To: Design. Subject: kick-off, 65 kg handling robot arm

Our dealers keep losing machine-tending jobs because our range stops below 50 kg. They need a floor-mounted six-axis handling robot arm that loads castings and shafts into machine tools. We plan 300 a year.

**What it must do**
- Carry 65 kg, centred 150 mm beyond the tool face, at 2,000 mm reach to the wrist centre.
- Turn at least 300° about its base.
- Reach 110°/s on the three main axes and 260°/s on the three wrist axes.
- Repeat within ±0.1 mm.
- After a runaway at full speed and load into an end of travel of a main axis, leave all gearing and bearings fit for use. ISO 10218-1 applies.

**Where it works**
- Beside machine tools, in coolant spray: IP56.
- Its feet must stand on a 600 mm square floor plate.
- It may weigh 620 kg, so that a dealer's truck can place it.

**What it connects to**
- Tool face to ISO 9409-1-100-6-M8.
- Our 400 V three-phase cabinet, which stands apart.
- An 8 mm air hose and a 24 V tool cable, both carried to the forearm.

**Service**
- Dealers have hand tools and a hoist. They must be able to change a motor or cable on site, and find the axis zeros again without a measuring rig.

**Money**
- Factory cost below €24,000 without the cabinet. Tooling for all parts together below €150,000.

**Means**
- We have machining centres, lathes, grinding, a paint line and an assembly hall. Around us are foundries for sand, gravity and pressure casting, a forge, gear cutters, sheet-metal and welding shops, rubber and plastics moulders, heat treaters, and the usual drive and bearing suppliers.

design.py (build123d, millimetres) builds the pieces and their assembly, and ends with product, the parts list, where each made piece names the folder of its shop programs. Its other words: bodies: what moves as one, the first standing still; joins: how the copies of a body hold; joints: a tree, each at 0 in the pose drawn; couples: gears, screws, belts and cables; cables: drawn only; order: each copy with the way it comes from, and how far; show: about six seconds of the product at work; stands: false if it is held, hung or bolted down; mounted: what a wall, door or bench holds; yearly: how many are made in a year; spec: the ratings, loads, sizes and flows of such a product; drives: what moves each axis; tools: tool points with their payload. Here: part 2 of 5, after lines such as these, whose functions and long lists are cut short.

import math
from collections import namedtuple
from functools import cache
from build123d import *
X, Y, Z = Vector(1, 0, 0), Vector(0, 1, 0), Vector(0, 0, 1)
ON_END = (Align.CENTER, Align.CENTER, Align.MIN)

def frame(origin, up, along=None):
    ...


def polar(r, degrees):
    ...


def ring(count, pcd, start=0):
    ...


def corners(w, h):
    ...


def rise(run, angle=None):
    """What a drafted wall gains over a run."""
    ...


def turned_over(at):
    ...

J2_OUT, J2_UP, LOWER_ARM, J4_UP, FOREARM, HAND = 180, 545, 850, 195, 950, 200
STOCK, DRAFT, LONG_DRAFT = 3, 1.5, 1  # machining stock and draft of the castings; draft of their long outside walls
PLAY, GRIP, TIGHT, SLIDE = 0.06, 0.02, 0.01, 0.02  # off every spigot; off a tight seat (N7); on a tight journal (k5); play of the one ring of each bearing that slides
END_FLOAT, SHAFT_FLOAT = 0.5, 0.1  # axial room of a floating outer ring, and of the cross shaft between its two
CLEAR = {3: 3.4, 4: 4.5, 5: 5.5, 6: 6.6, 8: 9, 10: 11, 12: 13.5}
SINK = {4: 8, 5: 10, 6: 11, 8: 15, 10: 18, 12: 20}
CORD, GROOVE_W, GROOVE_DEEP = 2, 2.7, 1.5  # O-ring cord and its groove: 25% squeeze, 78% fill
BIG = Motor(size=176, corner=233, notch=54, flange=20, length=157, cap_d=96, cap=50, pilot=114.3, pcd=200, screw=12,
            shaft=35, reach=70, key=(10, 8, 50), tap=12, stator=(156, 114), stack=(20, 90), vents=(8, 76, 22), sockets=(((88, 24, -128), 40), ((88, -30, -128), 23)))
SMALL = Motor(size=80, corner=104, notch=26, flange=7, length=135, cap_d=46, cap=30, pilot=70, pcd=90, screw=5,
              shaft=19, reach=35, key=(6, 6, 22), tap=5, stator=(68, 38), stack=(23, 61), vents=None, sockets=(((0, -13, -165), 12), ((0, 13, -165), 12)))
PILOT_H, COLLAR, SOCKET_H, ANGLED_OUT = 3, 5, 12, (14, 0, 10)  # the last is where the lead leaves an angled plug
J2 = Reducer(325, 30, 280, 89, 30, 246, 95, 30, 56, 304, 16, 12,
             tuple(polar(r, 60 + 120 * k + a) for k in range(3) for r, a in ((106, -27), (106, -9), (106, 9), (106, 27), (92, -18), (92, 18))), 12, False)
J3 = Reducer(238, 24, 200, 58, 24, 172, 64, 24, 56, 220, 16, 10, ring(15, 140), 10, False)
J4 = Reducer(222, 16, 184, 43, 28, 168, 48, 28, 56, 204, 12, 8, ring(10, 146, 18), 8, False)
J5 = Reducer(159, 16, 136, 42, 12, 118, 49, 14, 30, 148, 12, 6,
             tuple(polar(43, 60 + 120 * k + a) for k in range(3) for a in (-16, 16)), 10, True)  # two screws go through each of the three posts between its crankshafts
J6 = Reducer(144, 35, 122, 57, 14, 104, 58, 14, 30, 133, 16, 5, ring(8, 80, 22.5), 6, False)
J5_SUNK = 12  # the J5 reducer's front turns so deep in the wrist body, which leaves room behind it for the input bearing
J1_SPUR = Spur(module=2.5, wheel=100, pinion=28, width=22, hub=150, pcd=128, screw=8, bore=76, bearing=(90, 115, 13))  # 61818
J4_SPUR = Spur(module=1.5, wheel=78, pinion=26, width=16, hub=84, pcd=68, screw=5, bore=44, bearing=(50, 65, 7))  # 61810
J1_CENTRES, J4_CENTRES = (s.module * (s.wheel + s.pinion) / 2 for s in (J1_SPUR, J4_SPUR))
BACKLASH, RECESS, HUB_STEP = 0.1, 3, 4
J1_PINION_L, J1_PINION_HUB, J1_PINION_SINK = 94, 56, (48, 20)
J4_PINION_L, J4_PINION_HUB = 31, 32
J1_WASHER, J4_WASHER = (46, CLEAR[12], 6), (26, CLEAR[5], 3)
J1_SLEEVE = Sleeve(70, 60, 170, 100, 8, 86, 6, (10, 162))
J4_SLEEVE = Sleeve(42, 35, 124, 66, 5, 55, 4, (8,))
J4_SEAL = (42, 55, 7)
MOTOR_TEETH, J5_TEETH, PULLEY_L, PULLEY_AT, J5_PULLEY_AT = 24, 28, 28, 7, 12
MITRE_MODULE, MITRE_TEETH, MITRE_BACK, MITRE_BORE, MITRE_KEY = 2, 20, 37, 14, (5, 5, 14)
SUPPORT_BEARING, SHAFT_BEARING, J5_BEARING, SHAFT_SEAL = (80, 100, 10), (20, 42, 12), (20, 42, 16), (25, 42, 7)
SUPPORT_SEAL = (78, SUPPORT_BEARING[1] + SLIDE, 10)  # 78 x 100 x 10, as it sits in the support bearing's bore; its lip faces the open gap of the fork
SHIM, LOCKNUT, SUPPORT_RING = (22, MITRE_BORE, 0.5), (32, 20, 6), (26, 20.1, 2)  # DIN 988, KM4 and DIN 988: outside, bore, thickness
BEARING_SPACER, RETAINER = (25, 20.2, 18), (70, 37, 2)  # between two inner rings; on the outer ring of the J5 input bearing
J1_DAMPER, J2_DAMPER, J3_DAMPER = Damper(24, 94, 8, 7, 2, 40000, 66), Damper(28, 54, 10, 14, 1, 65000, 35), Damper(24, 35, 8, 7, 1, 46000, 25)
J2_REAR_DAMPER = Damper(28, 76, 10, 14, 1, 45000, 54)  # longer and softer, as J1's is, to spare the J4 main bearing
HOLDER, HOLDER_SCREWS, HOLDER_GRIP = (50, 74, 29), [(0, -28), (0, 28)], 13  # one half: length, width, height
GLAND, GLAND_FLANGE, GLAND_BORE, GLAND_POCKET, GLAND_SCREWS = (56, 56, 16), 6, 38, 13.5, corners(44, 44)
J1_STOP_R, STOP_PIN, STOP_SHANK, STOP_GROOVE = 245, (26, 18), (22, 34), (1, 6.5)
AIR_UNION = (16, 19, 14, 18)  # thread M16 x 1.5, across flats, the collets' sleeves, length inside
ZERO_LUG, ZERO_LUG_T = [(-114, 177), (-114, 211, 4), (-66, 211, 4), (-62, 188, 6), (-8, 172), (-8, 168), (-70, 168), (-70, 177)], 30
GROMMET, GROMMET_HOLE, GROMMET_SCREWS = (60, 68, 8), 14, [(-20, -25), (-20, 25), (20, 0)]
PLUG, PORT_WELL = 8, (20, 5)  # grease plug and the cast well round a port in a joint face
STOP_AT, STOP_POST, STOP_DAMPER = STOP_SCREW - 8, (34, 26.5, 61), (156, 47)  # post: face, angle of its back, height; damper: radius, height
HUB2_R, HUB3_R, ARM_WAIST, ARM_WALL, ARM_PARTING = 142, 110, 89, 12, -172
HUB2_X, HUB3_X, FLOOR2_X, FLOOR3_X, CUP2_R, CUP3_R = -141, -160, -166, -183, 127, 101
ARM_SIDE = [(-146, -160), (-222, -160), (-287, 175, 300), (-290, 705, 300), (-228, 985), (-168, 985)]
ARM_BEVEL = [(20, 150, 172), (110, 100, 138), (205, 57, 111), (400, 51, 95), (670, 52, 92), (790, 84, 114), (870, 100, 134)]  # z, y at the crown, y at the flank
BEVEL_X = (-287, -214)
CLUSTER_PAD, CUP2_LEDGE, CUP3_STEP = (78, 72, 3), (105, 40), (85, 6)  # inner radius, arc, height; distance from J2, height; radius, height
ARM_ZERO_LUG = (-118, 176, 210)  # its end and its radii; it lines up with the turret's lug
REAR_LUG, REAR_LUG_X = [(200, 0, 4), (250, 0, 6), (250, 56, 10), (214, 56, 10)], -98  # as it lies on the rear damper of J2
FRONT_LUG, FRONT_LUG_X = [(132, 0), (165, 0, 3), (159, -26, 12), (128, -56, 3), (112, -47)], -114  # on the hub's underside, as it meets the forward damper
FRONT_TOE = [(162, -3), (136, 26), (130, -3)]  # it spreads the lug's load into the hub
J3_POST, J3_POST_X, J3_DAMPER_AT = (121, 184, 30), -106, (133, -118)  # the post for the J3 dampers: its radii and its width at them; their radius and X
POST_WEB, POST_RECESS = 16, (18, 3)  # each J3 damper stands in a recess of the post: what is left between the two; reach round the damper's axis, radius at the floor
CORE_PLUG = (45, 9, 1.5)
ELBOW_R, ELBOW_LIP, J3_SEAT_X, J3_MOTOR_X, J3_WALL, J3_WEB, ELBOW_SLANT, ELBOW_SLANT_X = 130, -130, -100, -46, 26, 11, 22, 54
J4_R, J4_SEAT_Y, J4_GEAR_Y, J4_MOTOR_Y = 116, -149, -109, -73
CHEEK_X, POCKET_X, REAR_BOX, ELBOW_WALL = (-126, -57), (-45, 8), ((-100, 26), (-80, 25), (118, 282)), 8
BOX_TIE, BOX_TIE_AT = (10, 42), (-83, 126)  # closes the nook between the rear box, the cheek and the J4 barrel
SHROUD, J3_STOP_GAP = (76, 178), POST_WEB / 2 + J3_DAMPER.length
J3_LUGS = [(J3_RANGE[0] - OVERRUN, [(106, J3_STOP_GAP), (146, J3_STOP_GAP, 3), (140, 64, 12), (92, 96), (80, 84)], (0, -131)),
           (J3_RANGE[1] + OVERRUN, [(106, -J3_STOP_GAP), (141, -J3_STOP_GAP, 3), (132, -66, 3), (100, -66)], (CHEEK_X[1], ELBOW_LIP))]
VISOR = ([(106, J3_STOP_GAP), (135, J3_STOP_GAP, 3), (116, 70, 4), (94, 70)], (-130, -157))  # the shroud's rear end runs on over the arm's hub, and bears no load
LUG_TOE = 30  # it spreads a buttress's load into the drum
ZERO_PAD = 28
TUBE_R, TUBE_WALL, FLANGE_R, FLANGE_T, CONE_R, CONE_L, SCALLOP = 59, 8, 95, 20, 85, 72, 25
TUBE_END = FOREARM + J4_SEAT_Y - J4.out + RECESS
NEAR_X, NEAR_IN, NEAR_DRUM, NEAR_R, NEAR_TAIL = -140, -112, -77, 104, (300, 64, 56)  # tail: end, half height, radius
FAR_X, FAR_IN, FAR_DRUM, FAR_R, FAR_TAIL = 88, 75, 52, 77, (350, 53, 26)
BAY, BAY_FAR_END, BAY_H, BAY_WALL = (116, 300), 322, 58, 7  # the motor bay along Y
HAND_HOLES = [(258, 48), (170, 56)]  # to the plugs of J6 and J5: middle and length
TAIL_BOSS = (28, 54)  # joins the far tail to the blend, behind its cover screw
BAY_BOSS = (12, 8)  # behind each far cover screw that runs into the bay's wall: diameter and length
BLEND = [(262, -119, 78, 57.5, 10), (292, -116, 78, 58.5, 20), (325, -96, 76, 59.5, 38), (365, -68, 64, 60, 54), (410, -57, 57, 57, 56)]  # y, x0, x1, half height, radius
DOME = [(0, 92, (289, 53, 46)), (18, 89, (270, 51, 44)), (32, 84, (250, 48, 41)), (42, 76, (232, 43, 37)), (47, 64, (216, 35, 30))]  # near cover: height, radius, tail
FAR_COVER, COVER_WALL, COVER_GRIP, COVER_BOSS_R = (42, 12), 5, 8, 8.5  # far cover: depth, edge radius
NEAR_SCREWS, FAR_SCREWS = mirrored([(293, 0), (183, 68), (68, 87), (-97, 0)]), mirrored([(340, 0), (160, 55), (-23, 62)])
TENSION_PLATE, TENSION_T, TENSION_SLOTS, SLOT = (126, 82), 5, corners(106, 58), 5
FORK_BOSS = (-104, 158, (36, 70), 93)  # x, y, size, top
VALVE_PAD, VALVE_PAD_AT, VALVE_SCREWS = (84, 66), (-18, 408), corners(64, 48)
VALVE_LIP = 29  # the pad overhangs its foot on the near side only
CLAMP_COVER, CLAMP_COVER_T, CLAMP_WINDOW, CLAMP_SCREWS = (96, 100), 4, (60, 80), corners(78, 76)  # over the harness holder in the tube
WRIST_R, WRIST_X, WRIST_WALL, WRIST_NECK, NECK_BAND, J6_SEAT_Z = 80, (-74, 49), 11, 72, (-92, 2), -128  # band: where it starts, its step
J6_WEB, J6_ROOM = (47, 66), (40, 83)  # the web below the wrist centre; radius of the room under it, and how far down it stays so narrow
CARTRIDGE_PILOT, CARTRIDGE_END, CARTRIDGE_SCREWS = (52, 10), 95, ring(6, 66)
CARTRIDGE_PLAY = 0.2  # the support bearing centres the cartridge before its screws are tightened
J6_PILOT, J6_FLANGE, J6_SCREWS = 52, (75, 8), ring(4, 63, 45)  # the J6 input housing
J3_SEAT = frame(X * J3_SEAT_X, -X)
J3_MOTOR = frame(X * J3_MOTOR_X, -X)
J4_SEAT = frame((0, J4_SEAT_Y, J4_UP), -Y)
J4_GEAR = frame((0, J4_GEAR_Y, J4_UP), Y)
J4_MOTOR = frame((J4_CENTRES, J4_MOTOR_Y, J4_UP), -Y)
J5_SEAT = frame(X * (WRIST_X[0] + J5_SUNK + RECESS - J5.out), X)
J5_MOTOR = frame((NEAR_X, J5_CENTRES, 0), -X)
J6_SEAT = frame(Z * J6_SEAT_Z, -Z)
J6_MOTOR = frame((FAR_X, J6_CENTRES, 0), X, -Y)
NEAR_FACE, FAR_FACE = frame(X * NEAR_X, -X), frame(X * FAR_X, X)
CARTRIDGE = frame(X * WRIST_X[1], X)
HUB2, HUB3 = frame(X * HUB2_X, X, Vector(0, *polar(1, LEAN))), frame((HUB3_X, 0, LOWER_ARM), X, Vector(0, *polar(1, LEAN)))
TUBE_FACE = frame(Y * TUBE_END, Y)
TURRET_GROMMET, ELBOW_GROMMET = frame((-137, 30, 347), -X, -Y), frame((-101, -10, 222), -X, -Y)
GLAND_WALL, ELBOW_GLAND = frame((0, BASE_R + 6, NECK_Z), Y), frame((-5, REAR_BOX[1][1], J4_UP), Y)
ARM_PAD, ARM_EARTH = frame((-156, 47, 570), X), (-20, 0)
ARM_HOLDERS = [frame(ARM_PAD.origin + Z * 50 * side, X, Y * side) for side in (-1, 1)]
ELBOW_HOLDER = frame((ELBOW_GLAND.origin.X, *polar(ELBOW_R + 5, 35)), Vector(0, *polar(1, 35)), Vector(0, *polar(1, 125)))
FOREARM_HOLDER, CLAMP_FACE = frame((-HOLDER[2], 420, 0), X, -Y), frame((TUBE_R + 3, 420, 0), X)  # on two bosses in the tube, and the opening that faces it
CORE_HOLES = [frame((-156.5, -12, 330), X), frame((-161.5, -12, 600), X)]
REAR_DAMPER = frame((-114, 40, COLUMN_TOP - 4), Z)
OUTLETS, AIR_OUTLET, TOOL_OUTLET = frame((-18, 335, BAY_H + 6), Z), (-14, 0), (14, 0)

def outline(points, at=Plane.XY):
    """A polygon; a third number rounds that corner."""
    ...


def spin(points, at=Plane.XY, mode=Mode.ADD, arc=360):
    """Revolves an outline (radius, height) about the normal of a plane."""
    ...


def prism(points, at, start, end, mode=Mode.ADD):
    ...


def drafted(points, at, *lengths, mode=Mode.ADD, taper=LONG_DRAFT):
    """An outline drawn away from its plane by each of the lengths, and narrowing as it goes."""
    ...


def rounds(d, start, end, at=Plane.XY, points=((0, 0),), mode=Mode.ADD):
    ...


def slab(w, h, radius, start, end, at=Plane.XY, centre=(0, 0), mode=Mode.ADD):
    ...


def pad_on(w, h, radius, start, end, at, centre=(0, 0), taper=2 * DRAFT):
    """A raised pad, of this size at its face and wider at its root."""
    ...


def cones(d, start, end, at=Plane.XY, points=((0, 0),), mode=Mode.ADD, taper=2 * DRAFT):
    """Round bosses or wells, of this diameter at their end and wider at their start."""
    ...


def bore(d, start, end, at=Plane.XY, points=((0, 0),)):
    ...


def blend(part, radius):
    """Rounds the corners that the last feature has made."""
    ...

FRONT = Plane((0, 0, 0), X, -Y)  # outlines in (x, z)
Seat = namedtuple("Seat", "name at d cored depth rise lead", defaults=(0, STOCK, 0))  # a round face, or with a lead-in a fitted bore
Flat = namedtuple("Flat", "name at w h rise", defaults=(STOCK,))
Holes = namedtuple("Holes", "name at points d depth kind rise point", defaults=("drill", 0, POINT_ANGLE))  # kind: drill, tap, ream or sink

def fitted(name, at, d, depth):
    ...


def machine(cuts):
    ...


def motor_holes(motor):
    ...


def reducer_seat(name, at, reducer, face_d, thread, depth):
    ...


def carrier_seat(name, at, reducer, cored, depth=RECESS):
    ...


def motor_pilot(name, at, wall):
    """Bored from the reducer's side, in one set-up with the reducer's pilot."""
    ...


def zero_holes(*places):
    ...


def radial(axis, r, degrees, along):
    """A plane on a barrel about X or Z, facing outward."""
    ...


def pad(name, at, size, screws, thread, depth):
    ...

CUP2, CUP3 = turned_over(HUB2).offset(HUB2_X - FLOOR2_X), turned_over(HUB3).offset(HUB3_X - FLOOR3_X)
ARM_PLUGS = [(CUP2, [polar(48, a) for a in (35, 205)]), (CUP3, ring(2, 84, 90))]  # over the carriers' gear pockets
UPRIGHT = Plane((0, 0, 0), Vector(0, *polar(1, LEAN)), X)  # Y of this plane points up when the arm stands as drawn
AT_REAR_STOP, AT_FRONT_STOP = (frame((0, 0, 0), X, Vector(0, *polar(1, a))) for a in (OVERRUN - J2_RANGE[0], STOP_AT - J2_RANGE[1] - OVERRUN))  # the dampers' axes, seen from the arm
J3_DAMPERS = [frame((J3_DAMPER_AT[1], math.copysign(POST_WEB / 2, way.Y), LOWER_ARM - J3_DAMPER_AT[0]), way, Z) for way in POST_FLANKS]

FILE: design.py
ARM_JIG = [*[Holes("grease ports", at, points, PLUG, 32, "tap", 1) for at, points in ARM_PLUGS],
           *[Holes("J3 damper stud", at, [(0, 0)], J3_DAMPER.stud, J3_DAMPER.thread + 0.5, "tap", 1) for at in J3_DAMPERS],
           Holes("screw for a dress pack", frame((ARM_SIDE[2][0], 15, 195), -X), [(0, 0)], 6, 7, "tap", 2)]
ARM_PAD_SIZE = (HOLDER[0] + 8, (ARM_HOLDERS[1].origin - ARM_HOLDERS[0].origin).length + HOLDER[1] + 6)
ARM_CUTS = [
    Seat("J2 hub face", HUB2, 2 * HUB2_R - 2, J2.carrier - 2 * STOCK), Seat("J2 hub floor", HUB2, J2.carrier - 2, 0, 0, STOCK), *carrier_seat("J2", HUB2, J2, 0, RECESS + 1),
    Seat("J3 hub face", HUB3, 2 * HUB3_R + 6, J3.carrier - 2 * STOCK), Seat("J3 hub floor", HUB3, J3.carrier - 2, 0, 0, STOCK), *carrier_seat("J3", HUB3, J3, 0, RECESS + 1),
    Holes("J2 carrier screws", HUB2, J2.bolts, CLEAR[J2.bolt], 28), Holes("J3 carrier screws", HUB3, J3.bolts, CLEAR[J3.bolt], 26),
    *[cut for at in CORE_HOLES for cut in (Seat("core hole face", at, CORE_PLUG[0] + 8, CORE_PLUG[0] - 2 * STOCK), fitted("core hole", at, CORE_PLUG[0], ARM_WALL + 2))],
    Flat("holder pad", ARM_PAD, ARM_PAD_SIZE[0] + 12, ARM_PAD_SIZE[1] + 12), Holes("earth screw", ARM_PAD, [ARM_EARTH], 6, 12, "tap"),
    *[Holes("holder screws", at, HOLDER_SCREWS, 6, 24, "tap") for at in ARM_HOLDERS],
    Holes("J2 screw faces", CUP2, J2.bolts, SINK[J2.bolt], 2, "sink", CLUSTER_PAD[2] + 1), Holes("J3 screw faces", CUP3, J3.bolts, SINK[J3.bolt], 2, "sink", 1)]
ARM_LAST = zero_holes(frame(UPRIGHT.y_dir * (ARM_ZERO_LUG[2] - 1) + X * (ARM_ZERO_LUG[0] - 12), UPRIGHT.y_dir), frame(Vector(ARM_PARTING, 0, LOWER_ARM) + UPRIGHT.x_dir * HUB3_R, UPRIGHT.x_dir))


def arm_plan(inset=0):
    """Two hubs and the hollow flanks between them, in (y, z)."""
    a, b, flank = HUB2_R - ARM_WAIST, HUB3_R - ARM_WAIST, 2500
    for _ in range(20):
        flank *= (LOWER_ARM / (math.sqrt(a * (2 * (flank + ARM_WAIST) + a)) + math.sqrt(b * (2 * (flank + ARM_WAIST) + b)))) ** 2
    centre = Vector(flank + ARM_WAIST, math.sqrt(a * (2 * (flank + ARM_WAIST) + a)))
    top = Vector(0, LOWER_ARM)
    low, high = centre.normalized() * (HUB2_R - inset), top + (centre - top).normalized() * (HUB3_R - inset)
    with BuildSketch(Plane.YZ.offset(ARM_PARTING)) as sketch:
        with BuildLine():
            for side in (-1, 1):
                ThreePointArc((side * low.X, low.Y), (side * (ARM_WAIST - inset), centre.Y), (side * high.X, high.Y))
            ThreePointArc((-low.X, low.Y), (0, inset - HUB2_R), low)
            ThreePointArc((-high.X, high.Y), (0, LOWER_ARM + HUB3_R - inset), high)
        make_face()
    return sketch.sketch


def arm_bevel(side, inset=0):
    """What the broad bevel takes off one edge of the arm."""
    crown, flank = BEVEL_X
    sections = []
    for z, y0, y1 in ARM_BEVEL:
        slope, lean = (y1 - y0) / (flank - crown), inset * 1.15
        sections.append(outline([(crown - 20, side * (y0 - 20 * slope - lean)), (flank + 25, side * (y1 + 25 * slope - lean)), (crown - 20, side * 220)], Plane.XY.offset(z)))
    with BuildPart() as part:
        loft(sections, ruled=True)
    return part.part


def arm_room():
    """The two cups and the duct between them."""
    with BuildPart() as part:
        extrude(arm_plan(ARM_WALL + 1), 150, both=True)
        (x0, z0), _, (x1, _, _), (x2, z2, _), _, (x3, z3) = ARM_SIDE
        inner = lambda z: x0 + (x3 - x0) * (z - z0) / (z3 - z0) - ARM_WALL
        prism([(x1 + 24, 138), (x1 + ARM_WALL, 190), (x2 + ARM_WALL, z2), (x2 + 20, 737), (inner(737) - 14, 737), (inner(670) - 14, 670), (inner(640), 640),
               (inner(300), 300), (inner(272) - 16, 272), (inner(138) - 16, 138)], FRONT, -200, 200, Mode.INTERSECT)
        for side in (-1, 1):
            add(arm_bevel(side, ARM_WALL), mode=Mode.SUBTRACT)
        for cup, r in ((CUP2, CUP2_R), (CUP3, CUP3_R)):
            spin([(0, 0), (r - 3, 0, 6), (r + 1, 150), (0, 150)], cup)
        for at in CORE_HOLES:
            rounds(CORE_PLUG[0] - 2 * STOCK, -30, STOCK, at)
        inner, arc, height = CLUSTER_PAD
        for k in range(3):
            spin([(inner, 0), (inner + 2, height), (CUP2_R, height), (CUP2_R, 0)], CUP2.rotated((60 + arc / 2 + 120 * k, 0, 0)), Mode.SUBTRACT, arc)
        prism([(CUP2_LEDGE[0], 0), (CUP2_LEDGE[0] + 1, CUP2_LEDGE[1], 5), (CUP2_R + 2, CUP2_LEDGE[1]), (CUP2_R + 2, 0)], Plane(CUP2.origin, CUP2.x_dir, -CUP2.y_dir), -CUP2_R, CUP2_R, Mode.SUBTRACT)
        spin([(CUP3_STEP[0], 0), (CUP3_STEP[0] + 1, CUP3_STEP[1], 2), (CUP3_R, CUP3_STEP[1]), (CUP3_R, 0)], CUP3, Mode.SUBTRACT)
        spin([(0, 0), (32, 0), (28, 14, 4), (0, 14)], CUP2, Mode.SUBTRACT)
        for k in range(3):
            prism([(0, 0), (CUP2_R + 2, 0), (CUP2_R + 2, 20), (0, 10)], Plane(CUP2.origin, CUP2.x_dir, -CUP2.y_dir).rotated((120 * k, 0, 0)), -7, 7, Mode.SUBTRACT)
    return part.part


def damper_recess(at):
    """Room for a J3 damper and its folds, open toward the hub and toward the post's tip."""
    (reach, radius), tip = POST_RECESS, math.copysign(1, at.y_dir.X)
    with BuildPart() as part:
        prism([(-reach, -tip * reach, reach - 1), (2 * reach, -tip * reach), (2 * reach, 2 * tip * reach), (-reach - rise(3 * reach, DRAFT), 2 * tip * reach)], at, 0, J3_POST[2] / 2)
        fillet(part.faces().sort_by(Axis(at.origin, at.z_dir))[0].edges(), radius)
    return part.part


@cache
def arm_skin():
    with BuildPart() as part:
        extrude(arm_plan(), 40, taper=DRAFT)
        extrude(arm_plan(), -130, taper=DRAFT)
        prism(ARM_SIDE, FRONT, -200, 200, Mode.INTERSECT)
        blend(part, 2)
        for side in (-1, 1):
            add(arm_bevel(side), mode=Mode.SUBTRACT)
        for hub, r in ((HUB2, HUB2_R), (HUB3, HUB3_R)):
            spin([(0, -12), (r - 2.5, -12), (r - 3, STOCK), (0, STOCK)], hub)
        with BuildSketch(ARM_PAD.offset(-12)):
            RectangleRounded(ARM_PAD_SIZE[0] + 2, ARM_PAD_SIZE[1] + 2, 8)
        extrude(amount=12 + STOCK, taper=5)
        end, low, high = ARM_ZERO_LUG
        lug = outline([(u, (low + high) / 2 + v, 4) for u, v in corners(ZERO_LUG_T + 2, high - low)], UPRIGHT.offset(ARM_PARTING))
        extrude(lug, end - ARM_PARTING, X, taper=DRAFT)
        extrude(lug, STOCK, -X, taper=DRAFT)
        face = REAR_DAMPER.origin.Z + J2_REAR_DAMPER.length - J2_UP
        drafted([(u, face + v, r) for u, v, r in REAR_LUG], AT_REAR_STOP.offset(ARM_PARTING + 16), REAR_LUG_X - ARM_PARTING - 16, taper=DRAFT)
        blend(part, 5)
        inner, outer, width = J3_POST
        half = width / 2 + rise(J3_DAMPER_AT[1] - ARM_PARTING, DRAFT)
        drafted([(u, LOWER_ARM - r, 4) for u, r in ((-half, inner - 1), (half, inner - 1), (half, outer), (-half, outer))], Plane.YZ.offset(ARM_PARTING), J3_POST_X - ARM_PARTING, taper=DRAFT)
        blend(part, 4)
        add([damper_recess(at) for at in J3_DAMPERS], mode=Mode.SUBTRACT)
        with BuildPart(mode=Mode.PRIVATE) as tooth:
            drafted([(u, v + STOP_POST[0] - J2_DAMPER.length, *r) for u, v, *r in FRONT_LUG], AT_FRONT_STOP.offset(ARM_PARTING), FRONT_LUG_X - ARM_PARTING, -STOCK)
            drafted([(u, v + STOP_POST[0] - J2_DAMPER.length, *r) for u, v, *r in FRONT_TOE], AT_FRONT_STOP.offset(ARM_PARTING), HUB2_X - 3 - ARM_PARTING, -STOCK)
            spin([(0, -1), (HUB2_R + 1, -1, 3), (HUB2_R + 2, 40), (0, 40)], HUB2, Mode.SUBTRACT)
        add(tooth.part)
        for hub, (_, points) in zip((HUB2, HUB3), ARM_PLUGS):
            bore(PORT_WELL[0], -RECESS - 1 - PORT_WELL[1], STOCK, hub, [(u, -v) for u, v in points])
    return part.part


@cache
def arm_casting():
    with BuildPart() as part:
        add(arm_skin())
        add(arm_room(), mode=Mode.SUBTRACT)
    return part.part


def make_lower_arm():
    with BuildPart() as part:
        add(arm_casting())
        machine(ARM_JIG + ARM_CUTS + ARM_LAST)
    return part.part


# ---------------------------------------------------------------- elbow housing
J4_FLOOR = turned_over(J4_GEAR.offset(J4_SPUR.width + HUB_STEP))
J4_BACK = turned_over(J4_MOTOR)
J4_VENT = X.rotate(Axis.Y, -140)
ELBOW_PLUGS = [frame(Vector(0, -99, J4_UP) + J4_VENT * (J4_R + 7), J4_VENT, Y), frame((CHEEK_X[0] - 3, -108, J4_UP - 38), -X)]  # vent and inlet
J3_PLUG = radial(X, ELBOW_R, 292.5, J3_MOTOR_X - J3_WEB - 10)  # into the room between the J3 motor and its reducer
JACK_WELLS, JACK_HOLES = turned_over(J3_MOTOR).offset(-PORT_WELL[1]), ring(4, J3.pcd)  # screws in these push the J3 reducer off its pilot
ELBOW_JIG = [*[Holes("J4 grease way", at, [(0, 0)], 6.8, 52, rise=1) for at in ELBOW_PLUGS], *[Holes("J4 grease port", at, [(0, 0)], PLUG, 14, "tap", 1) for at in ELBOW_PLUGS],
             Holes("J3 grease way", J3_PLUG, [(0, 0)], 6.8, 50, rise=1), Holes("J3 grease port", J3_PLUG, [(0, 0)], PLUG, 14, "tap", 1),
             Holes("holder screws", ELBOW_HOLDER, HOLDER_SCREWS, 6, 18, "tap", 1),
             Holes("jacking holes", JACK_WELLS, JACK_HOLES, 8, J3_MOTOR_X - J3_SEAT_X + 1, "tap", 1)]
ELBOW_CUTS = [
    *reducer_seat("J3", J3_SEAT, J3, J3.flange_d + 2, 24, J3.rear + 2),
    *pad("grommet", ELBOW_GROMMET, GROMMET, GROMMET_SCREWS, 4, 11),
    Holes("grommet hole", ELBOW_GROMMET, [(-8, 0)], GROMMET_HOLE, 14),
    Seat("J3 motor face", turned_over(J3_MOTOR), BIG.corner + 3, BIG.pilot - 2 * STOCK),
    *motor_pilot("J3", J3_MOTOR, J3_WEB),
    Holes("J3 motor screws", turned_over(J3_MOTOR), motor_holes(BIG), BIG.screw, 18, "tap"),
    *reducer_seat("J4", J4_SEAT, J4, 2 * J4_R + 4, 22, J4.rear + 2),
    fitted("centre gear bearing", J4_FLOOR, J4_SPUR.bearing[1] + SLIDE, J4_SPUR.bearing[2] + END_FLOAT),
    Seat("sleeve seal", J4_FLOOR.offset(-J4_SPUR.bearing[2]), J4_SEAL[1], J4_SLEEVE.d, J4_SEAL[2] + 1, STOCK),
    Flat("J4 motor face", J4_BACK, SMALL.size + 12, SMALL.size + 22, STOCK + 2),
    Seat("J4 motor pilot", J4_BACK, SMALL.pilot, 46, PILOT_H + 1, 0, 0.8),
    Holes("J4 motor screws", J4_BACK, motor_holes(SMALL), SMALL.screw, 11, "tap"),
    *pad("gland", ELBOW_GLAND, GLAND, GLAND_SCREWS, 4, 11.5), fitted("gland hole", ELBOW_GLAND, GLAND_BORE, 12)]
ELBOW_LAST = zero_holes(radial(X, ELBOW_R, 0, J3_SEAT_X + 12), frame((CHEEK_X[0], J4_SEAT_Y + 10, J4_UP), -X))


def elbow_room():
    """The J4 gear room and the cable box behind it."""
    (x0, x1), (_, y1), (z0, z1) = REAR_BOX
    floor, pilot, bearing = J4_FLOOR.origin.Y - J4_SEAT_Y, J4.body / 2 - STOCK, J4_SPUR.bearing[1] / 2 - STOCK
    with BuildPart() as part:
        slab(x1 - x0 - 2 * ELBOW_WALL, z1 - z0 - 2 * ELBOW_WALL, 8, 10 - y1, -J4_MOTOR_Y - 5, FRONT, ((x0 + x1) / 2, (z0 + z1) / 2))
        bore(2 * ELBOW_R, x0, x1, Plane.YZ)
        spin([(0, STOCK), (pilot, STOCK), (pilot, -floor, 5), (bearing, -floor), (bearing, -floor - 4), (23, -floor - 4), (23, -floor - 30), (0, -floor - 30)], J4_SEAT)
        rounds(50, -STOCK - 2, J4_MOTOR_Y - J4_SEAT_Y - J4.rear - 1, J4_MOTOR)
        rounds(GLAND_BORE - 2 * STOCK, -12, STOCK, ELBOW_GLAND)
    return part.part


def motor_well():
    with BuildPart() as part:
        spin([(0, J3_MOTOR_X + STOCK), (BIG.corner / 2 + 3.5, J3_MOTOR_X + STOCK), (BIG.corner / 2 + 4.5, 140), (0, 140)], frame((0, 0, 0), X))
        cones(14, PORT_WELL[1] + STOCK, 0, JACK_WELLS, JACK_HOLES)
    return part.part


def elbow_side(z):
    """X of the elbow's slanted motor side at a height."""
    return ELBOW_SLANT_X + rise(z, ELBOW_SLANT) * math.copysign(1, z)

@cache
def elbow_casting():
    """Drawn both ways along the elbow axis from the plane of J4; the motor well and the pocket in the web are cored."""
    (x0, x1), (y0, y1), (z0, z1) = REAR_BOX
    axis, front, drum = frame((0, 0, 0), X), J4_SEAT_Y, ELBOW_R + 1
    with BuildPart() as part:
        # web and cheek between the two barrels
        drafted([(front, 150), (front, 88, 30), (-142, -20, 110), (-80, -101), (0, 0), (-75, 150, 6)], Plane.YZ, J4_R, CHEEK_X[1])
        prism([(POCKET_X[0], 82, 6), (POCKET_X[1], 82, 6), (POCKET_X[1] - 30, -110), (POCKET_X[0], -110)], FRONT, 60, 170, Mode.SUBTRACT)
        blend(part, 5)
        drafted([(front + 1.5, J4_UP, 4), (front + 1.5, 88, 20), (-140, 4, 4), (-100, 4), (-75, 100), (-105, J4_UP)], Plane.YZ.offset(CHEEK_X[1]), CHEEK_X[0] - CHEEK_X[1])
        prism([(front + 14, 40), (front + 14, 145, 6), (-88, 145, 6), (-88, 40)], Plane.YZ, J3_SEAT_X, 45, Mode.SUBTRACT)  # cored from the pocket
        spin([(0, ELBOW_LIP), (drum - rise(ELBOW_LIP, 1.25), ELBOW_LIP, 3), (drum - rise(J3_MOTOR_X - 20), J3_MOTOR_X - 20), (drum, 0), (drum - rise(ELBOW_R), ELBOW_R), (0, ELBOW_R)], axis)
        corner = part.edges(Select.NEW)
        fillet(corner.filter_by_position(Axis.X, CHEEK_X[0] + 1, POCKET_X[0] + 1) + corner.filter_by_position(Axis.Z, 112, ELBOW_R), 3)
        prism([(elbow_side(-150), -150), (200, -150), (200, 200), (elbow_side(200), 200)], FRONT, -200, 200, Mode.SUBTRACT)
        blend(part, 2)
        spin([(0, STOCK), (J4_R, STOCK), (J4_R, front - J4_MOTOR_Y + 6, 10), (J4_R - 34, front - J4_MOTOR_Y - 1), (0, front - J4_MOTOR_Y - 4)], J4_SEAT)
        motor_face, half = J4_MOTOR_Y + STOCK + 2, SMALL.size / 2 + 9
        drafted([(motor_face, J4_UP - half), (motor_face, J4_UP + half), (J4_MOTOR_Y - 52, J4_UP + half, 8), (J4_MOTOR_Y - 52, J4_UP - half, 8)], Plane.YZ, J4_CENTRES + SMALL.size / 2 + 3)
        with BuildPart(mode=Mode.PRIVATE) as box:
            drafted([(y0 - 1, z0 - 30), (y1 + 1, z0 - 30), (y1 + 1, z1 + 1), (y0 - 1, z1 + 1)], Plane.YZ, x1, x0)
            fillet([edge for x in (0, -1) for edge in box.edges().group_by(Axis.X)[x].sort_by(Axis.Z)[-1:]], 8)
        add(box.part)
        slab(*BOX_TIE, 0, x0, CHEEK_X[1], Plane.YZ, BOX_TIE_AT)
        slab(GLAND[0] + 4, GLAND[1] + 4, 8, -4, STOCK, ELBOW_GLAND)
        slab(HOLDER[0] + 4, HOLDER[1] + 4, 6, -12, 0, ELBOW_HOLDER)
        pad_on(22, ZERO_PAD, 1, -14, 0, frame((CHEEK_X[0], front + 12, J4_UP), -X))
        pad_on(GROMMET[0], GROMMET[1] + 4, 8, -4, STOCK, ELBOW_GROMMET)
        spin([(0, ELBOW_LIP), (drum, ELBOW_LIP), (drum, J3_SEAT_X - STOCK), (0, J3_SEAT_X - STOCK)], axis.rotated((SHROUD[1], 0, 0)), Mode.SUBTRACT, 360 + SHROUD[0] - SHROUD[1])
        for angle, points, ends in J3_LUGS:
            at = frame(X * J3_DAMPER_AT[1], X, Vector(0, *polar(1, 270 - angle)))
            drafted(points, at, ends[0] - at.origin.X, taper=-LONG_DRAFT)
            drafted(points, at, ends[1] - at.origin.X)
            root, ((inner, face), (outer, *_)) = at.offset(J3_SEAT_X - STOCK - at.origin.X), points[:2]
            heel, toe = (face + math.copysign(1, face) * v for v in (4, -LUG_TOE))
            drafted([(inner, heel), (outer - 3, heel), (ELBOW_R - 4, toe), (inner, toe)], root, ends[0] - root.origin.X, taper=-LONG_DRAFT)
            fillet(part.edges().filter_by(GeomType.LINE).sort_by_distance(root.from_local_coords((ELBOW_R, face)))[0], 3)
        points, (start, end) = VISOR
        drafted(points, frame(X * start, X, Vector(0, *polar(1, 270 - J3_LUGS[0][0]))), end - start)
        for at, flank in zip(ELBOW_PLUGS, (45, 15)):
            cones(2 * PLUG, -10, 0, at, taper=flank)
        lip, seat, pilot, wall, floor = J3.flange_d / 2 + 3, J3_SEAT_X - STOCK, J3.body / 2 - STOCK, BIG.pilot / 2 - STOCK, J3_MOTOR_X - J3_WALL
        spin([(0, -160), (lip + rise(seat + 160), -160), (lip, seat), (pilot, seat), (pilot - rise(seat - floor, DRAFT), floor, 2), (pilot - 9, floor, 2), (pilot - 14, J3_MOTOR_X - J3_WEB, 4),
              (wall, J3_MOTOR_X - J3_WEB), (wall - 0.5, J3_MOTOR_X + STOCK), (0, J3_MOTOR_X + STOCK)], axis, Mode.SUBTRACT)
        cones(14, PORT_WELL[1] + STOCK, 0, J3_SEAT.offset(-PORT_WELL[1]), JACK_HOLES, Mode.SUBTRACT)
        add([motor_well(), elbow_room()], mode=Mode.SUBTRACT)
    return part.part


def make_elbow_housing():
    with BuildPart() as part:
        add(elbow_casting())
        machine(ELBOW_JIG + ELBOW_CUTS + ELBOW_LAST)
    return part.part


# ---------------------------------------------------------------- forearm with its fork
J5_FLANGE = turned_over(J5_SEAT.offset(J5.flange))
J5_WEB = NEAR_DRUM - J5_FLANGE.origin.X
FOREARM_JIG = [Holes("air outlet", OUTLETS, [AIR_OUTLET], AIR_UNION[0], 18, "tap", 1), Holes("tool socket", OUTLETS, [TOOL_OUTLET], 16, 18, "tap", 1),
               Holes("valve screws", frame((*VALVE_PAD_AT, BAY_H + 9), Z), VALVE_SCREWS, 5, 9, "tap", 1),
               Holes("holder screws", FOREARM_HOLDER, HOLDER_SCREWS, 6, 15, "tap", 1)]
SUPPORT_BORE = fitted("support bearing", FAR_FACE, SUPPORT_BEARING[1] + SLIDE, FAR_X - FAR_DRUM + 1)  # right through, and the outer ring slides in it: the reducer alone locates the wrist
FOREARM_CUTS = [
    Flat("near cover face", NEAR_FACE.shift_origin((NEAR_X, (NEAR_TAIL[0] - NEAR_R) / 2, 0)), NEAR_TAIL[0] + NEAR_R + 10, 2 * NEAR_R + 10),
    *reducer_seat("J5", J5_FLANGE, J5, J5.flange_d + 3, J5_WEB + 2, J5_WEB + 1),
    Holes("near cover screws", NEAR_FACE, NEAR_SCREWS, 5, 15, "tap"),
    Holes("J5 plate screws", J5_MOTOR, TENSION_SLOTS, 5, 13, "tap"),
    Flat("far cover face", FAR_FACE.shift_origin((FAR_X, (FAR_TAIL[0] - FAR_R) / 2, 0)), FAR_TAIL[0] + FAR_R + 10, 2 * FAR_R + 10),
    Holes("far cover screws", FAR_FACE, FAR_SCREWS, 5, 15, "tap"),
    Holes("J6 plate screws", J6_MOTOR, TENSION_SLOTS, 5, 12, "tap"),
    Flat("clamp cover pad", CLAMP_FACE, CLAMP_COVER[0] + 12, CLAMP_COVER[1] + 12), Holes("clamp cover screws", CLAMP_FACE, CLAMP_SCREWS, 5, 13, "tap"),
    Seat("J4 flange face", TUBE_FACE, 2 * FLANGE_R + 4, 2 * (TUBE_R - TUBE_WALL) - 4), *carrier_seat("J4", TUBE_FACE, J4, 2 * (TUBE_R - TUBE_WALL) - 4),
    Holes("J4 carrier screws", TUBE_FACE, J4.bolts, CLEAR[J4.bolt], FLANGE_T + 2)]
FOREARM_LAST = zero_holes(frame((-FLANGE_R - 4, TUBE_END - FLANGE_T / 2, 0), -X), *[radial(X, NEAR_R, 180 + a, -106) for a in (-15, 15)])


def cheek(at, radius, tail, inset=0):
    """Outline of a fork arm and its cover: round at J5, tapering to a rounded tail."""
    end, half, corner = tail
    centre = Vector(end - corner, half - corner)
    turn = math.degrees(math.atan2(centre.Y, centre.X) + math.acos((radius - corner) / centre.length))
    r, c = radius - inset, corner - inset
    flip = lambda p: (p.X, -p.Y)
    nose, flank, mid, back = Vector(*polar(r, turn)), centre + Vector(*polar(c, turn)), centre + Vector(*polar(c, turn / 2)), centre + Vector(c, 0)
    with BuildSketch(at) as sketch:
        with BuildLine():
            ThreePointArc(nose, (-r, 0), flip(nose))
            Line(nose, flank), Line(flip(nose), flip(flank)), Line(back, flip(back))
            ThreePointArc(flank, mid, back), ThreePointArc(flip(flank), flip(mid), flip(back))
        make_face()
    return sketch.sketch


def bay(inset):
    """The motor bay and its blend into the tube."""
    with BuildPart() as part:
        slab(BAY[1] - BAY[0] - 2 * inset, 2 * (BAY_H - inset), 25 - inset, NEAR_IN - 8 + inset, 0, Plane.YZ, ((BAY[0] + BAY[1]) / 2, 0))
        slab(BAY_FAR_END - BAY[0] - 2 * inset, 2 * (BAY_H - inset), 25 - inset, 0, FAR_IN + 4 - inset, Plane.YZ, ((BAY[0] + BAY_FAR_END) / 2, 0))
        sections = []
        for y, x0, x1, half, r in BLEND:
            with BuildSketch(FRONT.offset(inset / 3 - y)) as section:
                with Locations(((x0 + x1) / 2, 0)):
                    RectangleRounded(x1 - x0 - 2 * inset, 2 * (half - inset), max(r - inset, 4))
            sections.append(section.sketch)
        loft(sections)
    return part.part


def forearm_room():
    lip, seat, pilot, bearing = J5.flange_d / 2 + 4, J5_FLANGE.origin.X - STOCK, J5.body / 2 - STOCK, SUPPORT_BEARING[1] / 2 - STOCK
    with BuildPart() as part:
        add(bay(BAY_WALL))
        rounds(2 * (TUBE_R - TUBE_WALL), BLEND[-2][0] - TUBE_END, STOCK, TUBE_FACE)
        for at in (J5_MOTOR, J6_MOTOR):
            slab(SMALL.size + SLOT + 3, SMALL.size + 4, 6, -40, STOCK, at)
        for at, (y, length) in zip((NEAR_FACE, FAR_FACE), HAND_HOLES):
            slab(length, 76, 16, -40, STOCK, at, (y, 0))
        x, y, (w, length), top = FORK_BOSS
        slab(w - 2 * BAY_WALL, length - 2 * BAY_WALL, 10, BAY_H - 20, top - BAY_WALL, centre=(x, y))
        bore(20, -30, 0, FOREARM_HOLDER, HOLDER_SCREWS)
        slab(*CLAMP_WINDOW, 8, -TUBE_R + 20, STOCK, CLAMP_FACE)
        spin([(0, NEAR_X - STOCK), (lip, NEAR_X - STOCK), (lip, seat), (pilot, seat), (pilot, 0), (bearing, 0), (bearing, FAR_X + STOCK), (0, FAR_X + STOCK)], frame((0, 0, 0), X))
    return part.part


@cache
def forearm_casting():
    x, y, size, top = FORK_BOSS
    with BuildPart() as part:
        extrude(cheek(NEAR_FACE.offset(STOCK), NEAR_R, NEAR_TAIL, 1), NEAR_X - STOCK - NEAR_IN)
        fillet(part.edges().group_by(Axis.X)[-1], 8)
        spin([(0, NEAR_X - STOCK), (NEAR_R, NEAR_X - STOCK), (NEAR_R, NEAR_DRUM, 8), (0, NEAR_DRUM)], frame((0, 0, 0), X))
        blend(part, 6)
        prism([(60, -80), (135, 1 - BAY_H), (135, BAY_H - 1), (60, 80)], Plane.YZ, NEAR_IN - 4, NEAR_DRUM - 2)
        blend(part, 4)
        extrude(cheek(FAR_FACE.offset(STOCK), FAR_R, FAR_TAIL), FAR_IN - FAR_X - STOCK)
        spin([(0, FAR_DRUM), (FAR_R - 1, FAR_DRUM, 4), (FAR_R - 1, FAR_IN + 1), (0, FAR_IN + 1)], frame((0, 0, 0), X))
        add(bay(0))
        slab(*TAIL_BOSS, 12, FAR_DRUM, FAR_IN + 1, Plane.YZ, (FAR_TAIL[0] - 1 - TAIL_BOSS[0] / 2, 0))
        rounds(BAY_BOSS[0], -BAY_BOSS[1], 1, FAR_FACE.offset(FAR_IN - FAR_X), [(u, v) for u, v in FAR_SCREWS if BAY[0] < u < BAY[1]])
        with BuildPart(mode=Mode.PRIVATE) as boss:
            pad_on(*size, 17, BAY_H - 4, top, Plane.XY, (x, y), LONG_DRAFT)
            fillet(boss.edges().group_by(Axis.Z)[-1], 6)
        add(boss.part)
        pad_on(58, 30, 12, -9, 0, OUTLETS)
        slab(*CLAMP_COVER, 10, -TUBE_R + 20, STOCK, CLAMP_FACE)
        slab(*VALVE_PAD, 6, BAY_H + 2, BAY_H + 9, centre=VALVE_PAD_AT)
        slab(VALVE_PAD[0] - VALVE_LIP, VALVE_PAD[1], 6, BAY_H - 12, BAY_H + 3, centre=(VALVE_PAD_AT[0] + VALVE_LIP / 2, VALVE_PAD_AT[1]))
        start = BLEND[-2][0] - TUBE_END
        spin([(0, STOCK), (FLANGE_R, STOCK), (FLANGE_R, -FLANGE_T, 3), (CONE_R, -FLANGE_T), (TUBE_R, -FLANGE_T - CONE_L, 60), (TUBE_R, start), (0, start)], TUBE_FACE)
        slab(14, ZERO_PAD, 2, -FLANGE_T, STOCK, TUBE_FACE, (3 - FLANGE_R, 0))
        with BuildSketch(TUBE_FACE.offset(-FLANGE_T)):
            with PolarLocations(Vector(*J4.bolts[0]).length + 3, len(J4.bolts), 180 / len(J4.bolts)):
                SlotCenterToCenter(6, SCALLOP)
        extrude(amount=-CONE_L - 20, mode=Mode.SUBTRACT)
        add(forearm_room(), mode=Mode.SUBTRACT)
    return part.part


def make_forearm():
    with BuildPart() as part:
        add(forearm_casting())
        machine([*FOREARM_JIG, *FOREARM_CUTS, SUPPORT_BORE, *FOREARM_LAST])
    return part.part


# ---------------------------------------------------------------- belt covers: rim on z = 0
def cover_cuts(radius, tail, screws, spot, rise):
    rim, top = frame(((tail[0] - radius) / 2, 0, 0), -Z), frame(Z * COVER_GRIP, Z)
    return [Flat("gasket face", rim, tail[0] + radius + 10, 2 * radius + 10), Holes("screw holes", frame((0, 0, 0), -Z), screws, CLEAR[5], COVER_GRIP + 2),
            Holes("screw faces", top, screws, spot, 0, "sink", rise)]


J5_COVER_CUTS, J6_COVER_CUTS = cover_cuts(NEAR_R, NEAR_TAIL, NEAR_SCREWS, SINK[5], 12), cover_cuts(FAR_R, FAR_TAIL, FAR_SCREWS, SINK[5], FAR_COVER[0] - COVER_GRIP)


def screw_bosses(screws):
    """Each boss runs from its screw out to the wall."""
    return [Pos(x, y) * Rot(0, 0, math.degrees(math.atan2(y, min(x, 0) if y else x))) * Pos(COVER_BOSS_R, 0) for x, y in screws]


def j5_cover_room():
    with BuildPart() as part:
        loft([cheek(Plane.XY.offset(z - COVER_WALL), radius, tail, COVER_WALL * (1 - z / DOME[-1][0] / 2)) for z, radius, tail in DOME])
    return part.part


def j5_cover_casting():
    with BuildPart() as part:
        extrude(cheek(Plane.XY.offset(-STOCK), NEAR_R, NEAR_TAIL), STOCK + COVER_GRIP + 1, taper=3)
        fillet(part.edges().group_by(Axis.Z)[-1], 2)
        loft([cheek(Plane.XY.offset(z), radius, tail) for z, radius, tail in DOME])
        blend(part, 3)
        add(j5_cover_room(), mode=Mode.SUBTRACT)
    return part.part


def j6_cover_room():
    depth, edge = FAR_COVER
    with BuildPart() as part:
        extrude(cheek(Plane.XY.offset(-STOCK), FAR_R, FAR_TAIL, COVER_WALL), depth + STOCK - COVER_WALL, taper=2)
        fillet(part.edges().group_by(Axis.Z)[-1], edge - COVER_WALL)
        with BuildSketch(Plane.XY.offset(-STOCK)):
            with Locations(*screw_bosses(FAR_SCREWS)):
                SlotCenterToCenter(2 * COVER_BOSS_R, 2 * COVER_BOSS_R)
        extrude(amount=depth + STOCK, taper=-DRAFT, mode=Mode.SUBTRACT)
    return part.part


def j6_cover_casting():
    depth, edge = FAR_COVER
    with BuildPart() as part:
        extrude(cheek(Plane.XY.offset(-STOCK), FAR_R, FAR_TAIL), depth + STOCK, taper=2)
        fillet(part.edges().group_by(Axis.Z)[-1], edge)
        add(j6_cover_room(), mode=Mode.SUBTRACT)
    return part.part


def make_j5_cover():
    with BuildPart() as part:
        add(j5_cover_casting())
        machine(J5_COVER_CUTS)
    return part.part


def make_j6_cover():
    with BuildPart() as part:
        add(j6_cover_casting())
        machine(J6_COVER_CUTS)
    return part.part


# ---------------------------------------------------------------- wrist body
WRIST_FACE = frame(X * WRIST_X[0], -X)
J5_FACE = WRIST_FACE.offset(-J5_SUNK)
J6_WEB_FACE = frame(-Z * J6_WEB[1], -Z)
# Vent and inlet of the mitre room, through which J5's grease leaves too, and the outlet of J6's
WRIST_PLUGS = [radial(X, WRIST_R + 11, 128, 20), radial(X, WRIST_R + 4, 40, 10), radial(Z, WRIST_NECK, 112.5, -104)]
WRIST_JIG = [Holes("grease port", at, [(0, 0)], PLUG, depth, "tap", 1) for at, depth in zip(WRIST_PLUGS, (26, 19, 18))]
WRIST_CUTS = [
    Seat("J5 rim", WRIST_FACE, 2 * WRIST_R + 4, J5.body), Seat("J5 face", J5_FACE, J5.body + 3, 46, 0, J5_SUNK + STOCK), *carrier_seat("J5", J5_FACE, J5, 46),
    Holes("J5 carrier screws", J5_FACE.offset(-RECESS), J5.bolts, J5.bolt, 21, "tap"),
    Seat("cartridge face", CARTRIDGE, 2 * WRIST_R - 1, CARTRIDGE_PILOT[0] - 2 * STOCK), fitted("cartridge pilot", CARTRIDGE, CARTRIDGE_PILOT[0], 21),
    Holes("cartridge screws", CARTRIDGE, CARTRIDGE_SCREWS, 5, 13, "tap"),
    *reducer_seat("J6", J6_SEAT, J6, 2 * WRIST_NECK + 4, 15, J6.rear + 2),
    Seat("web face", J6_WEB_FACE, J6_FLANGE[0] + 2, J6_PILOT - 2 * STOCK), fitted("input housing pilot", J6_WEB_FACE, J6_PILOT, J6_WEB[1] - J6_WEB[0] + 1),
    Holes("input housing screws", J6_WEB_FACE, J6_SCREWS, 5, 14, "tap")]
WRIST_LAST = zero_holes(radial(X, WRIST_R, 180, -56), radial(Z, WRIST_NECK, 67.5, -108))


def wrist_room():
    (x0, x1), inner, pilot, (room, low) = WRIST_X, WRIST_R - WRIST_WALL, J6.body / 2 - STOCK, J6_ROOM
    cored, web, mouth, floor = J6_PILOT / 2 - STOCK, -J6_WEB[1] - STOCK, J5.body / 2 - 1.5, x0 + J5_SUNK - STOCK
    with BuildPart() as part:
        spin([(0, x0 - STOCK), (mouth, x0 - STOCK), (mouth, floor, 3), (25, floor), (25, x0 + 44), (inner, x0 + 44, 8), (inner, x1 - 20, 8), (CARTRIDGE_PILOT[0] / 2 - STOCK, x1 - 20),
              (CARTRIDGE_PILOT[0] / 2 - STOCK, x1 + STOCK), (0, x1 + STOCK)], frame((0, 0, 0), X))
        slab(x1 - floor - 10, 2 * WRIST_R, 0, -WRIST_R, -J6_WEB[0], centre=((x1 + floor) / 2, 0), mode=Mode.SUBTRACT)
        spin([(0, -30), (cored, -30), (cored, web), (room, web, 1), (room, -low, 10), (pilot, room - pilot - low, 10), (pilot, J6_SEAT_Z - STOCK), (0, J6_SEAT_Z - STOCK)])
    return part.part


@cache
def wrist_casting():
    (x0, x1), (band, step) = WRIST_X, NECK_BAND
    with BuildPart() as part:
        spin([(0, 0), (WRIST_NECK - step, 0), (WRIST_NECK - step, band + step), (WRIST_NECK, band), (WRIST_NECK, J6_SEAT_Z - STOCK), (0, J6_SEAT_Z - STOCK)])
        spin([(0, x1 + STOCK), (FAR_R + 2, x1 + STOCK), (WRIST_R + 16, WRIST_NECK + 1), (0, WRIST_NECK + 1)], frame((0, 0, 0), X), Mode.SUBTRACT)
        spin([(0, x0 - STOCK), (WRIST_R, x0 - STOCK), (WRIST_R, x1 + STOCK, 5), (0, x1 + STOCK)], frame((0, 0, 0), X))
        blend(part, 3)
        for at, deep, flank in zip(WRIST_PLUGS, (15, 9), (11, 45)):
            cones(2 * PLUG, -deep, 0, at, taper=flank)
            blend(part, 3)
        add(wrist_room(), mode=Mode.SUBTRACT)
    return part.part


def make_wrist_body():
    with BuildPart() as part:
        add(wrist_casting())
        machine(WRIST_JIG + WRIST_CUTS + WRIST_LAST)
    return part.part


# ---------------------------------------------------------------- gears
def involute(module, teeth, thin, steps=5):
    """One flank as (radius, angle from the middle of the tooth), from the root to the tip."""
    pitch, pressure = module * teeth / 2, math.radians(20)
    base, root, tip = pitch * math.cos(pressure), pitch - 1.25 * module, pitch + module
    roll = lambda r: math.sqrt(max((r / base) ** 2 - 1, 0))
    half = lambda r: math.degrees((math.pi * module / 2 - thin) / 2 / pitch + math.tan(pressure) - pressure - roll(r) + math.atan(roll(r)))
    start = max(base, root)
    return [(r, half(r)) for r in [root] * (root < base) + [start + (tip - start) * (k / steps) ** 1.5 for k in range(steps + 1)]]


def cut_teeth(module, teeth, start, end):
    flank, step = involute(module, teeth, BACKLASH), 360 / teeth
    left, right = [polar(r, a) for r, a in flank], [polar(r, step - a) for r, a in flank]
    with BuildSketch(Plane.XY.offset(start)) as gap:
        with BuildLine():
            for side in (left, right):
                Spline(*side[-6:])
                if len(side) > 6:
                    Line(*side[:2])
            ThreePointArc(left[0], polar(flank[0][0], step / 2), right[0])
            Polyline(left[-1], polar(flank[-1][0] + module, step / 2), right[-1])
        make_face()
    cutter = Solid.extrude(gap.face(), Z * (end - start)).moved(Pos(0, 0, start))
    add([Rot(0, 0, step * k) * cutter for k in range(teeth)], mode=Mode.SUBTRACT)


def keyway(d, key, start, end):
    """DIN 6885 hub keyway toward +X."""
    prism([(0, -key[0] / 2), (keyway_top(d, key), -key[0] / 2), (keyway_top(d, key), key[0] / 2), (0, key[0] / 2)], Plane.XY, start, end, Mode.SUBTRACT)


def keyway_top(d, key):
    return d / 2 + 0.4 * key[1] + 0.3


def wheel_sections(spur):
    """Outside and inside of a centre gear's blank as (radius, z), from its seat upward."""
    tip, journal, top = spur.module * (spur.wheel / 2 + 1), (spur.bearing[0] + TIGHT) / 2, spur.width + HUB_STEP + spur.bearing[2]
    outside = [(tip - 0.5, 0), (tip, 0.5), (tip, spur.width - 0.5), (tip - 0.5, spur.width), (journal + 2.5, spur.width), (journal + 2.5, spur.width + HUB_STEP),
               (journal, spur.width + HUB_STEP), (journal, top - 0.5), (journal - 0.5, top)]
    return outside, [(spur.hub / 2 + 0.5, 0), (spur.hub / 2, 0.5), (spur.hub / 2, RECESS), (spur.bore / 2, RECESS), (spur.bore / 2, top)]


def wheel_cuts(spur):
    top, points = Plane.XY.offset(spur.width), ring(6, spur.pcd)
    return [Holes("screw holes", top, points, CLEAR[spur.screw], spur.width - RECESS + 1), Holes("counterbores", top, points, SINK[spur.screw], spur.screw + 1, "sink")]


def wheel_jig(spur):
    return [Holes("puller threads", Plane.XY.offset(spur.width), ring(2, 190), 8, spur.width + 3, "tap")] if spur is J1_SPUR else []


def centre_gear(spur):
    outside, inside = wheel_sections(spur)
    with BuildPart() as part:
        spin(outside + inside[::-1])
        cut_teeth(spur.module, spur.wheel, 0, spur.width)
        machine(wheel_jig(spur) + wheel_cuts(spur))
    return part.part


def pinion_sections(spur, motor, length, hub, sink=None):
    tip, r = spur.module * (spur.pinion / 2 + 1), motor.shaft / 2
    outside = [(tip - 0.5, 0), (tip, 0.5), (tip, spur.width + 1.5), (tip - 0.5, spur.width + 2), (hub / 2, spur.width + 2), (hub / 2, length - 0.5), (hub / 2 - 0.5, length)]
    mouth = [(sink[0] / 2, 0), (sink[0] / 2, sink[1]), (r, sink[1])] if sink else [(r, 0)]
    return outside, [*mouth, (r, length - 0.5), (r + 0.5, length)]


J1_PINION = (J1_SPUR, BIG, J1_PINION_L, J1_PINION_HUB, J1_PINION_SINK)
J4_PINION = (J4_SPUR, SMALL, J4_PINION_L, J4_PINION_HUB)


def pinion(spur, motor, length, *sizes):
    outside, inside = pinion_sections(spur, motor, length, *sizes)
    with BuildPart() as part:
        spin(outside + inside[::-1])
        cut_teeth(spur.module, spur.pinion, 0, spur.width + 2)
        keyway(motor.shaft, motor.key, 0, length)
    return part.part


def make_j1_centre_gear():
    return centre_gear(J1_SPUR)


def make_j4_centre_gear():
    return centre_gear(J4_SPUR)


def make_j1_pinion():
    return pinion(*J1_PINION)


def make_j4_pinion():
    return pinion(*J4_PINION)


@cache
def washer(d, hole, thick):
    with BuildPart() as part:
        Cylinder(d / 2, thick, align=ON_END)
        bore(hole, 0, thick)
    return part.part


def make_j1_pinion_washer():
    return washer(*J1_WASHER)


def make_j4_pinion_washer():
    return washer(*J4_WASHER)


# ---------------------------------------------------------------- turned pieces
def groove(r, z):
    return [(r, z - GROOVE_W / 2), (r - GROOVE_DEEP, z - GROOVE_W / 2), (r - GROOVE_DEEP, z + GROOVE_W / 2), (r, z + GROOVE_W / 2)]


def sleeve_sections(sleeve):
    r, f, inner = (sleeve.d - PLAY) / 2, sleeve.flange_d / 2, sleeve.bore / 2
    return ([(f - 0.5, -sleeve.flange), (f, 0.5 - sleeve.flange), (f, 0), (r, 0), (r, sleeve.length - 2), (r - 0.8, sleeve.length)],
            [(inner + 1.5, -sleeve.flange), (inner, 1.5 - sleeve.flange), (inner, sleeve.length - 1), (inner + 1, sleeve.length)])


def sleeve_cuts(sleeve):
    return [Holes("screw holes", frame(-Z * sleeve.flange, -Z), ring(4, sleeve.pcd, 45), CLEAR[sleeve.screw], sleeve.flange + 0.5)]


def cable_sleeve(sleeve):
    outside, inside = sleeve_sections(sleeve)
    with BuildPart() as part:
        spin(outside + inside[::-1])
        for z in sleeve.grooves:
            spin(groove((sleeve.d - PLAY) / 2, z), mode=Mode.SUBTRACT)
        machine(sleeve_cuts(sleeve))
    return part.part


def make_j1_cable_sleeve():
    return cable_sleeve(J1_SLEEVE)


def make_j4_cable_sleeve():
    return cable_sleeve(J4_SLEEVE)


def stop_pin_section():
    (d, h), r, length = STOP_PIN, (STOP_SHANK[0] - PLAY) / 2, STOP_SHANK[1]
    return [(r - 0.6, -length), (r, 2 - length), (r, 0), (d / 2, 0), (d / 2, h - 1.5), (d / 2 - 1.5, h)]


def make_stop_pin():
    (deep, wide), middle = STOP_GROOVE, -STOP_SHANK[1] / 2
    with BuildPart() as part:
        spin([(0, -STOP_SHANK[1]), *stop_pin_section(), (0, STOP_PIN[1])])
        spin([(STOP_SHANK[0] / 2 + u - deep / 2, middle + v) for u, v in corners(deep, wide)], mode=Mode.SUBTRACT)
    return part.part


JOURNAL_R, COLLAR_R = (SHAFT_BEARING[0] + TIGHT) / 2, SHAFT_SEAL[0] / 2


def bearing_seats(d, start, low, high, end):
    """A bore with a shoulder between two seats."""
    r = d / 2
    return [(r + 0.8, start), (r, start + 0.8), (r, low), (r - 2.5, low), (r - 2.5, high), (r, high), (r, end - 0.8), (r + 0.8, end)]


def make_bearing_spacer():
    return washer(*BEARING_SPACER)


CARTRIDGE_L = CARTRIDGE_END - WRIST_X[1]
CARTRIDGE_CUTS = [Holes("screw holes", Plane.XY.offset(CARTRIDGE_L), CARTRIDGE_SCREWS, CLEAR[5], CARTRIDGE_L + 1),
                  Holes("counterbores", Plane.XY.offset(CARTRIDGE_L), CARTRIDGE_SCREWS, SINK[5], 6, "sink")]
CARTRIDGE_SEAL = ((CARTRIDGE_PILOT[0] - CARTRIDGE_PLAY) / 2, -CARTRIDGE_PILOT[1] / 2)  # radius and height of the O-ring's groove
# The cross shaft's inner rings are tight, with a spacer between them; the outer rings slide, and the shoulder between them is shorter than the spacer
OUTER_BEARING_X = CARTRIDGE_END - SHAFT_BEARING[2]
INNER_BEARING_X = OUTER_BEARING_X - BEARING_SPACER[2] - SHAFT_BEARING[2]


def cartridge_sections():
    pilot, nose, journal, head = (CARTRIDGE_PILOT[0] - CARTRIDGE_PLAY) / 2, -CARTRIDGE_PILOT[1], (SUPPORT_BEARING[0] + TIGHT) / 2, FAR_X - WRIST_X[1]
    first, second, track = INNER_BEARING_X + SHAFT_BEARING[2] - WRIST_X[1], OUTER_BEARING_X - SHAFT_FLOAT - WRIST_X[1], SUPPORT_SEAL[0] / 2
    return ([(pilot - 0.8, nose), (pilot, nose + 0.8), (pilot, 0), (track - 1, 0), (track, 2.5), (track, head - 13), (journal, head - 11), (journal, head),
             (journal + 3, head), (journal + 3, CARTRIDGE_L - 0.5), (journal + 2.5, CARTRIDGE_L)],
            bearing_seats(SHAFT_BEARING[1] + SLIDE, nose, first, second, CARTRIDGE_L))


def make_bearing_cartridge():  # trunnion of the wrist body and carrier of the cross shaft
    outside, inside = cartridge_sections()
    with BuildPart() as part:
        spin(outside + inside[::-1])
        spin(groove(*CARTRIDGE_SEAL), mode=Mode.SUBTRACT)
        machine(CARTRIDGE_CUTS)
    return part.part

MITRE_FRONT, COLLAR_Z, CROSS_END = 16, MITRE_BACK + SHIM[2], FAR_X + PULLEY_AT + PULLEY_L  # a shim behind each mitre gear sets the mesh
MITRE_KEY_Z, PULLEY_KEY_Z = MITRE_BACK - 10, PULLEY_L / 2
CROSS_KEYS = [(MITRE_BORE, MITRE_KEY, MITRE_KEY_Z), (SMALL.shaft, SMALL.key, CARTRIDGE_END + PULLEY_KEY_Z)]


def cross_shaft_section():
    gear, collar, journal, pulley = (MITRE_BORE - 0.03) / 2, COLLAR_R, JOURNAL_R, (SMALL.shaft - 0.03) / 2
    return [(gear - 0.5, MITRE_FRONT), (gear, MITRE_FRONT + 0.5), (gear, COLLAR_Z), (collar - 0.6, COLLAR_Z), (collar, COLLAR_Z + 1.5), (collar, INNER_BEARING_X),
            (journal, INNER_BEARING_X), (journal, CARTRIDGE_END - 1), (pulley, CARTRIDGE_END - 0.2), (pulley, CROSS_END - 0.5), (pulley - 0.5, CROSS_END)]


def key_plane(d, key, z):
    """The floor of a keyseat on the +X side of a shaft."""
    return Plane((d / 2 - 0.6 * key[1], 0, z), Z, X)


def keyseat(d, key, z):
    with BuildSketch(key_plane(d, key, z)) as slot:
        SlotOverall(key[2], key[0])
    extrude(slot.sketch, key[1], mode=Mode.SUBTRACT)


def make_cross_shaft():
    with BuildPart() as part:
        spin([(0, MITRE_FRONT), *cross_shaft_section(), (0, CROSS_END)])
        for key in CROSS_KEYS:
            keyseat(*key)
    return part.part


# The J6 input, measured from the wrist centre toward the flange. The outer rings of its two angular-contact bearings are tight; the shaft slides into
# the inner rings, and the locknut clamps them on a spacer, which is ground to set their preload
J6_JOURNAL_R = (SHAFT_BEARING[0] - TIGHT) / 2
J6_BEARINGS, J6_NUT_Z, J6_GEAR_Z, J6_SHAFT_END, J6_GEAR_SCREW = (J6_WEB[0], 77), 77 + SHAFT_BEARING[2], 97, 120, 5
J6_KEYS = [(MITRE_BORE, MITRE_KEY, z) for z in (MITRE_KEY_Z, J6_SHAFT_END - 11)]
J6_RELIEF = (J6_JOURNAL_R - 0.8, J6_NUT_Z - 2, J6_NUT_Z)  # behind the thread M20 x 1: radius, from, to
J6_SHAFT_JIG = [Holes("gear screw", Plane.XY.offset(J6_SHAFT_END), [(0, 0)], J6_GEAR_SCREW, 12, "tap")]
J6_HOUSING_JIG = [Holes("screw holes", Plane.XY.offset(J6_FLANGE[1]), J6_SCREWS, CLEAR[5], J6_FLANGE[1] + 0.5)]
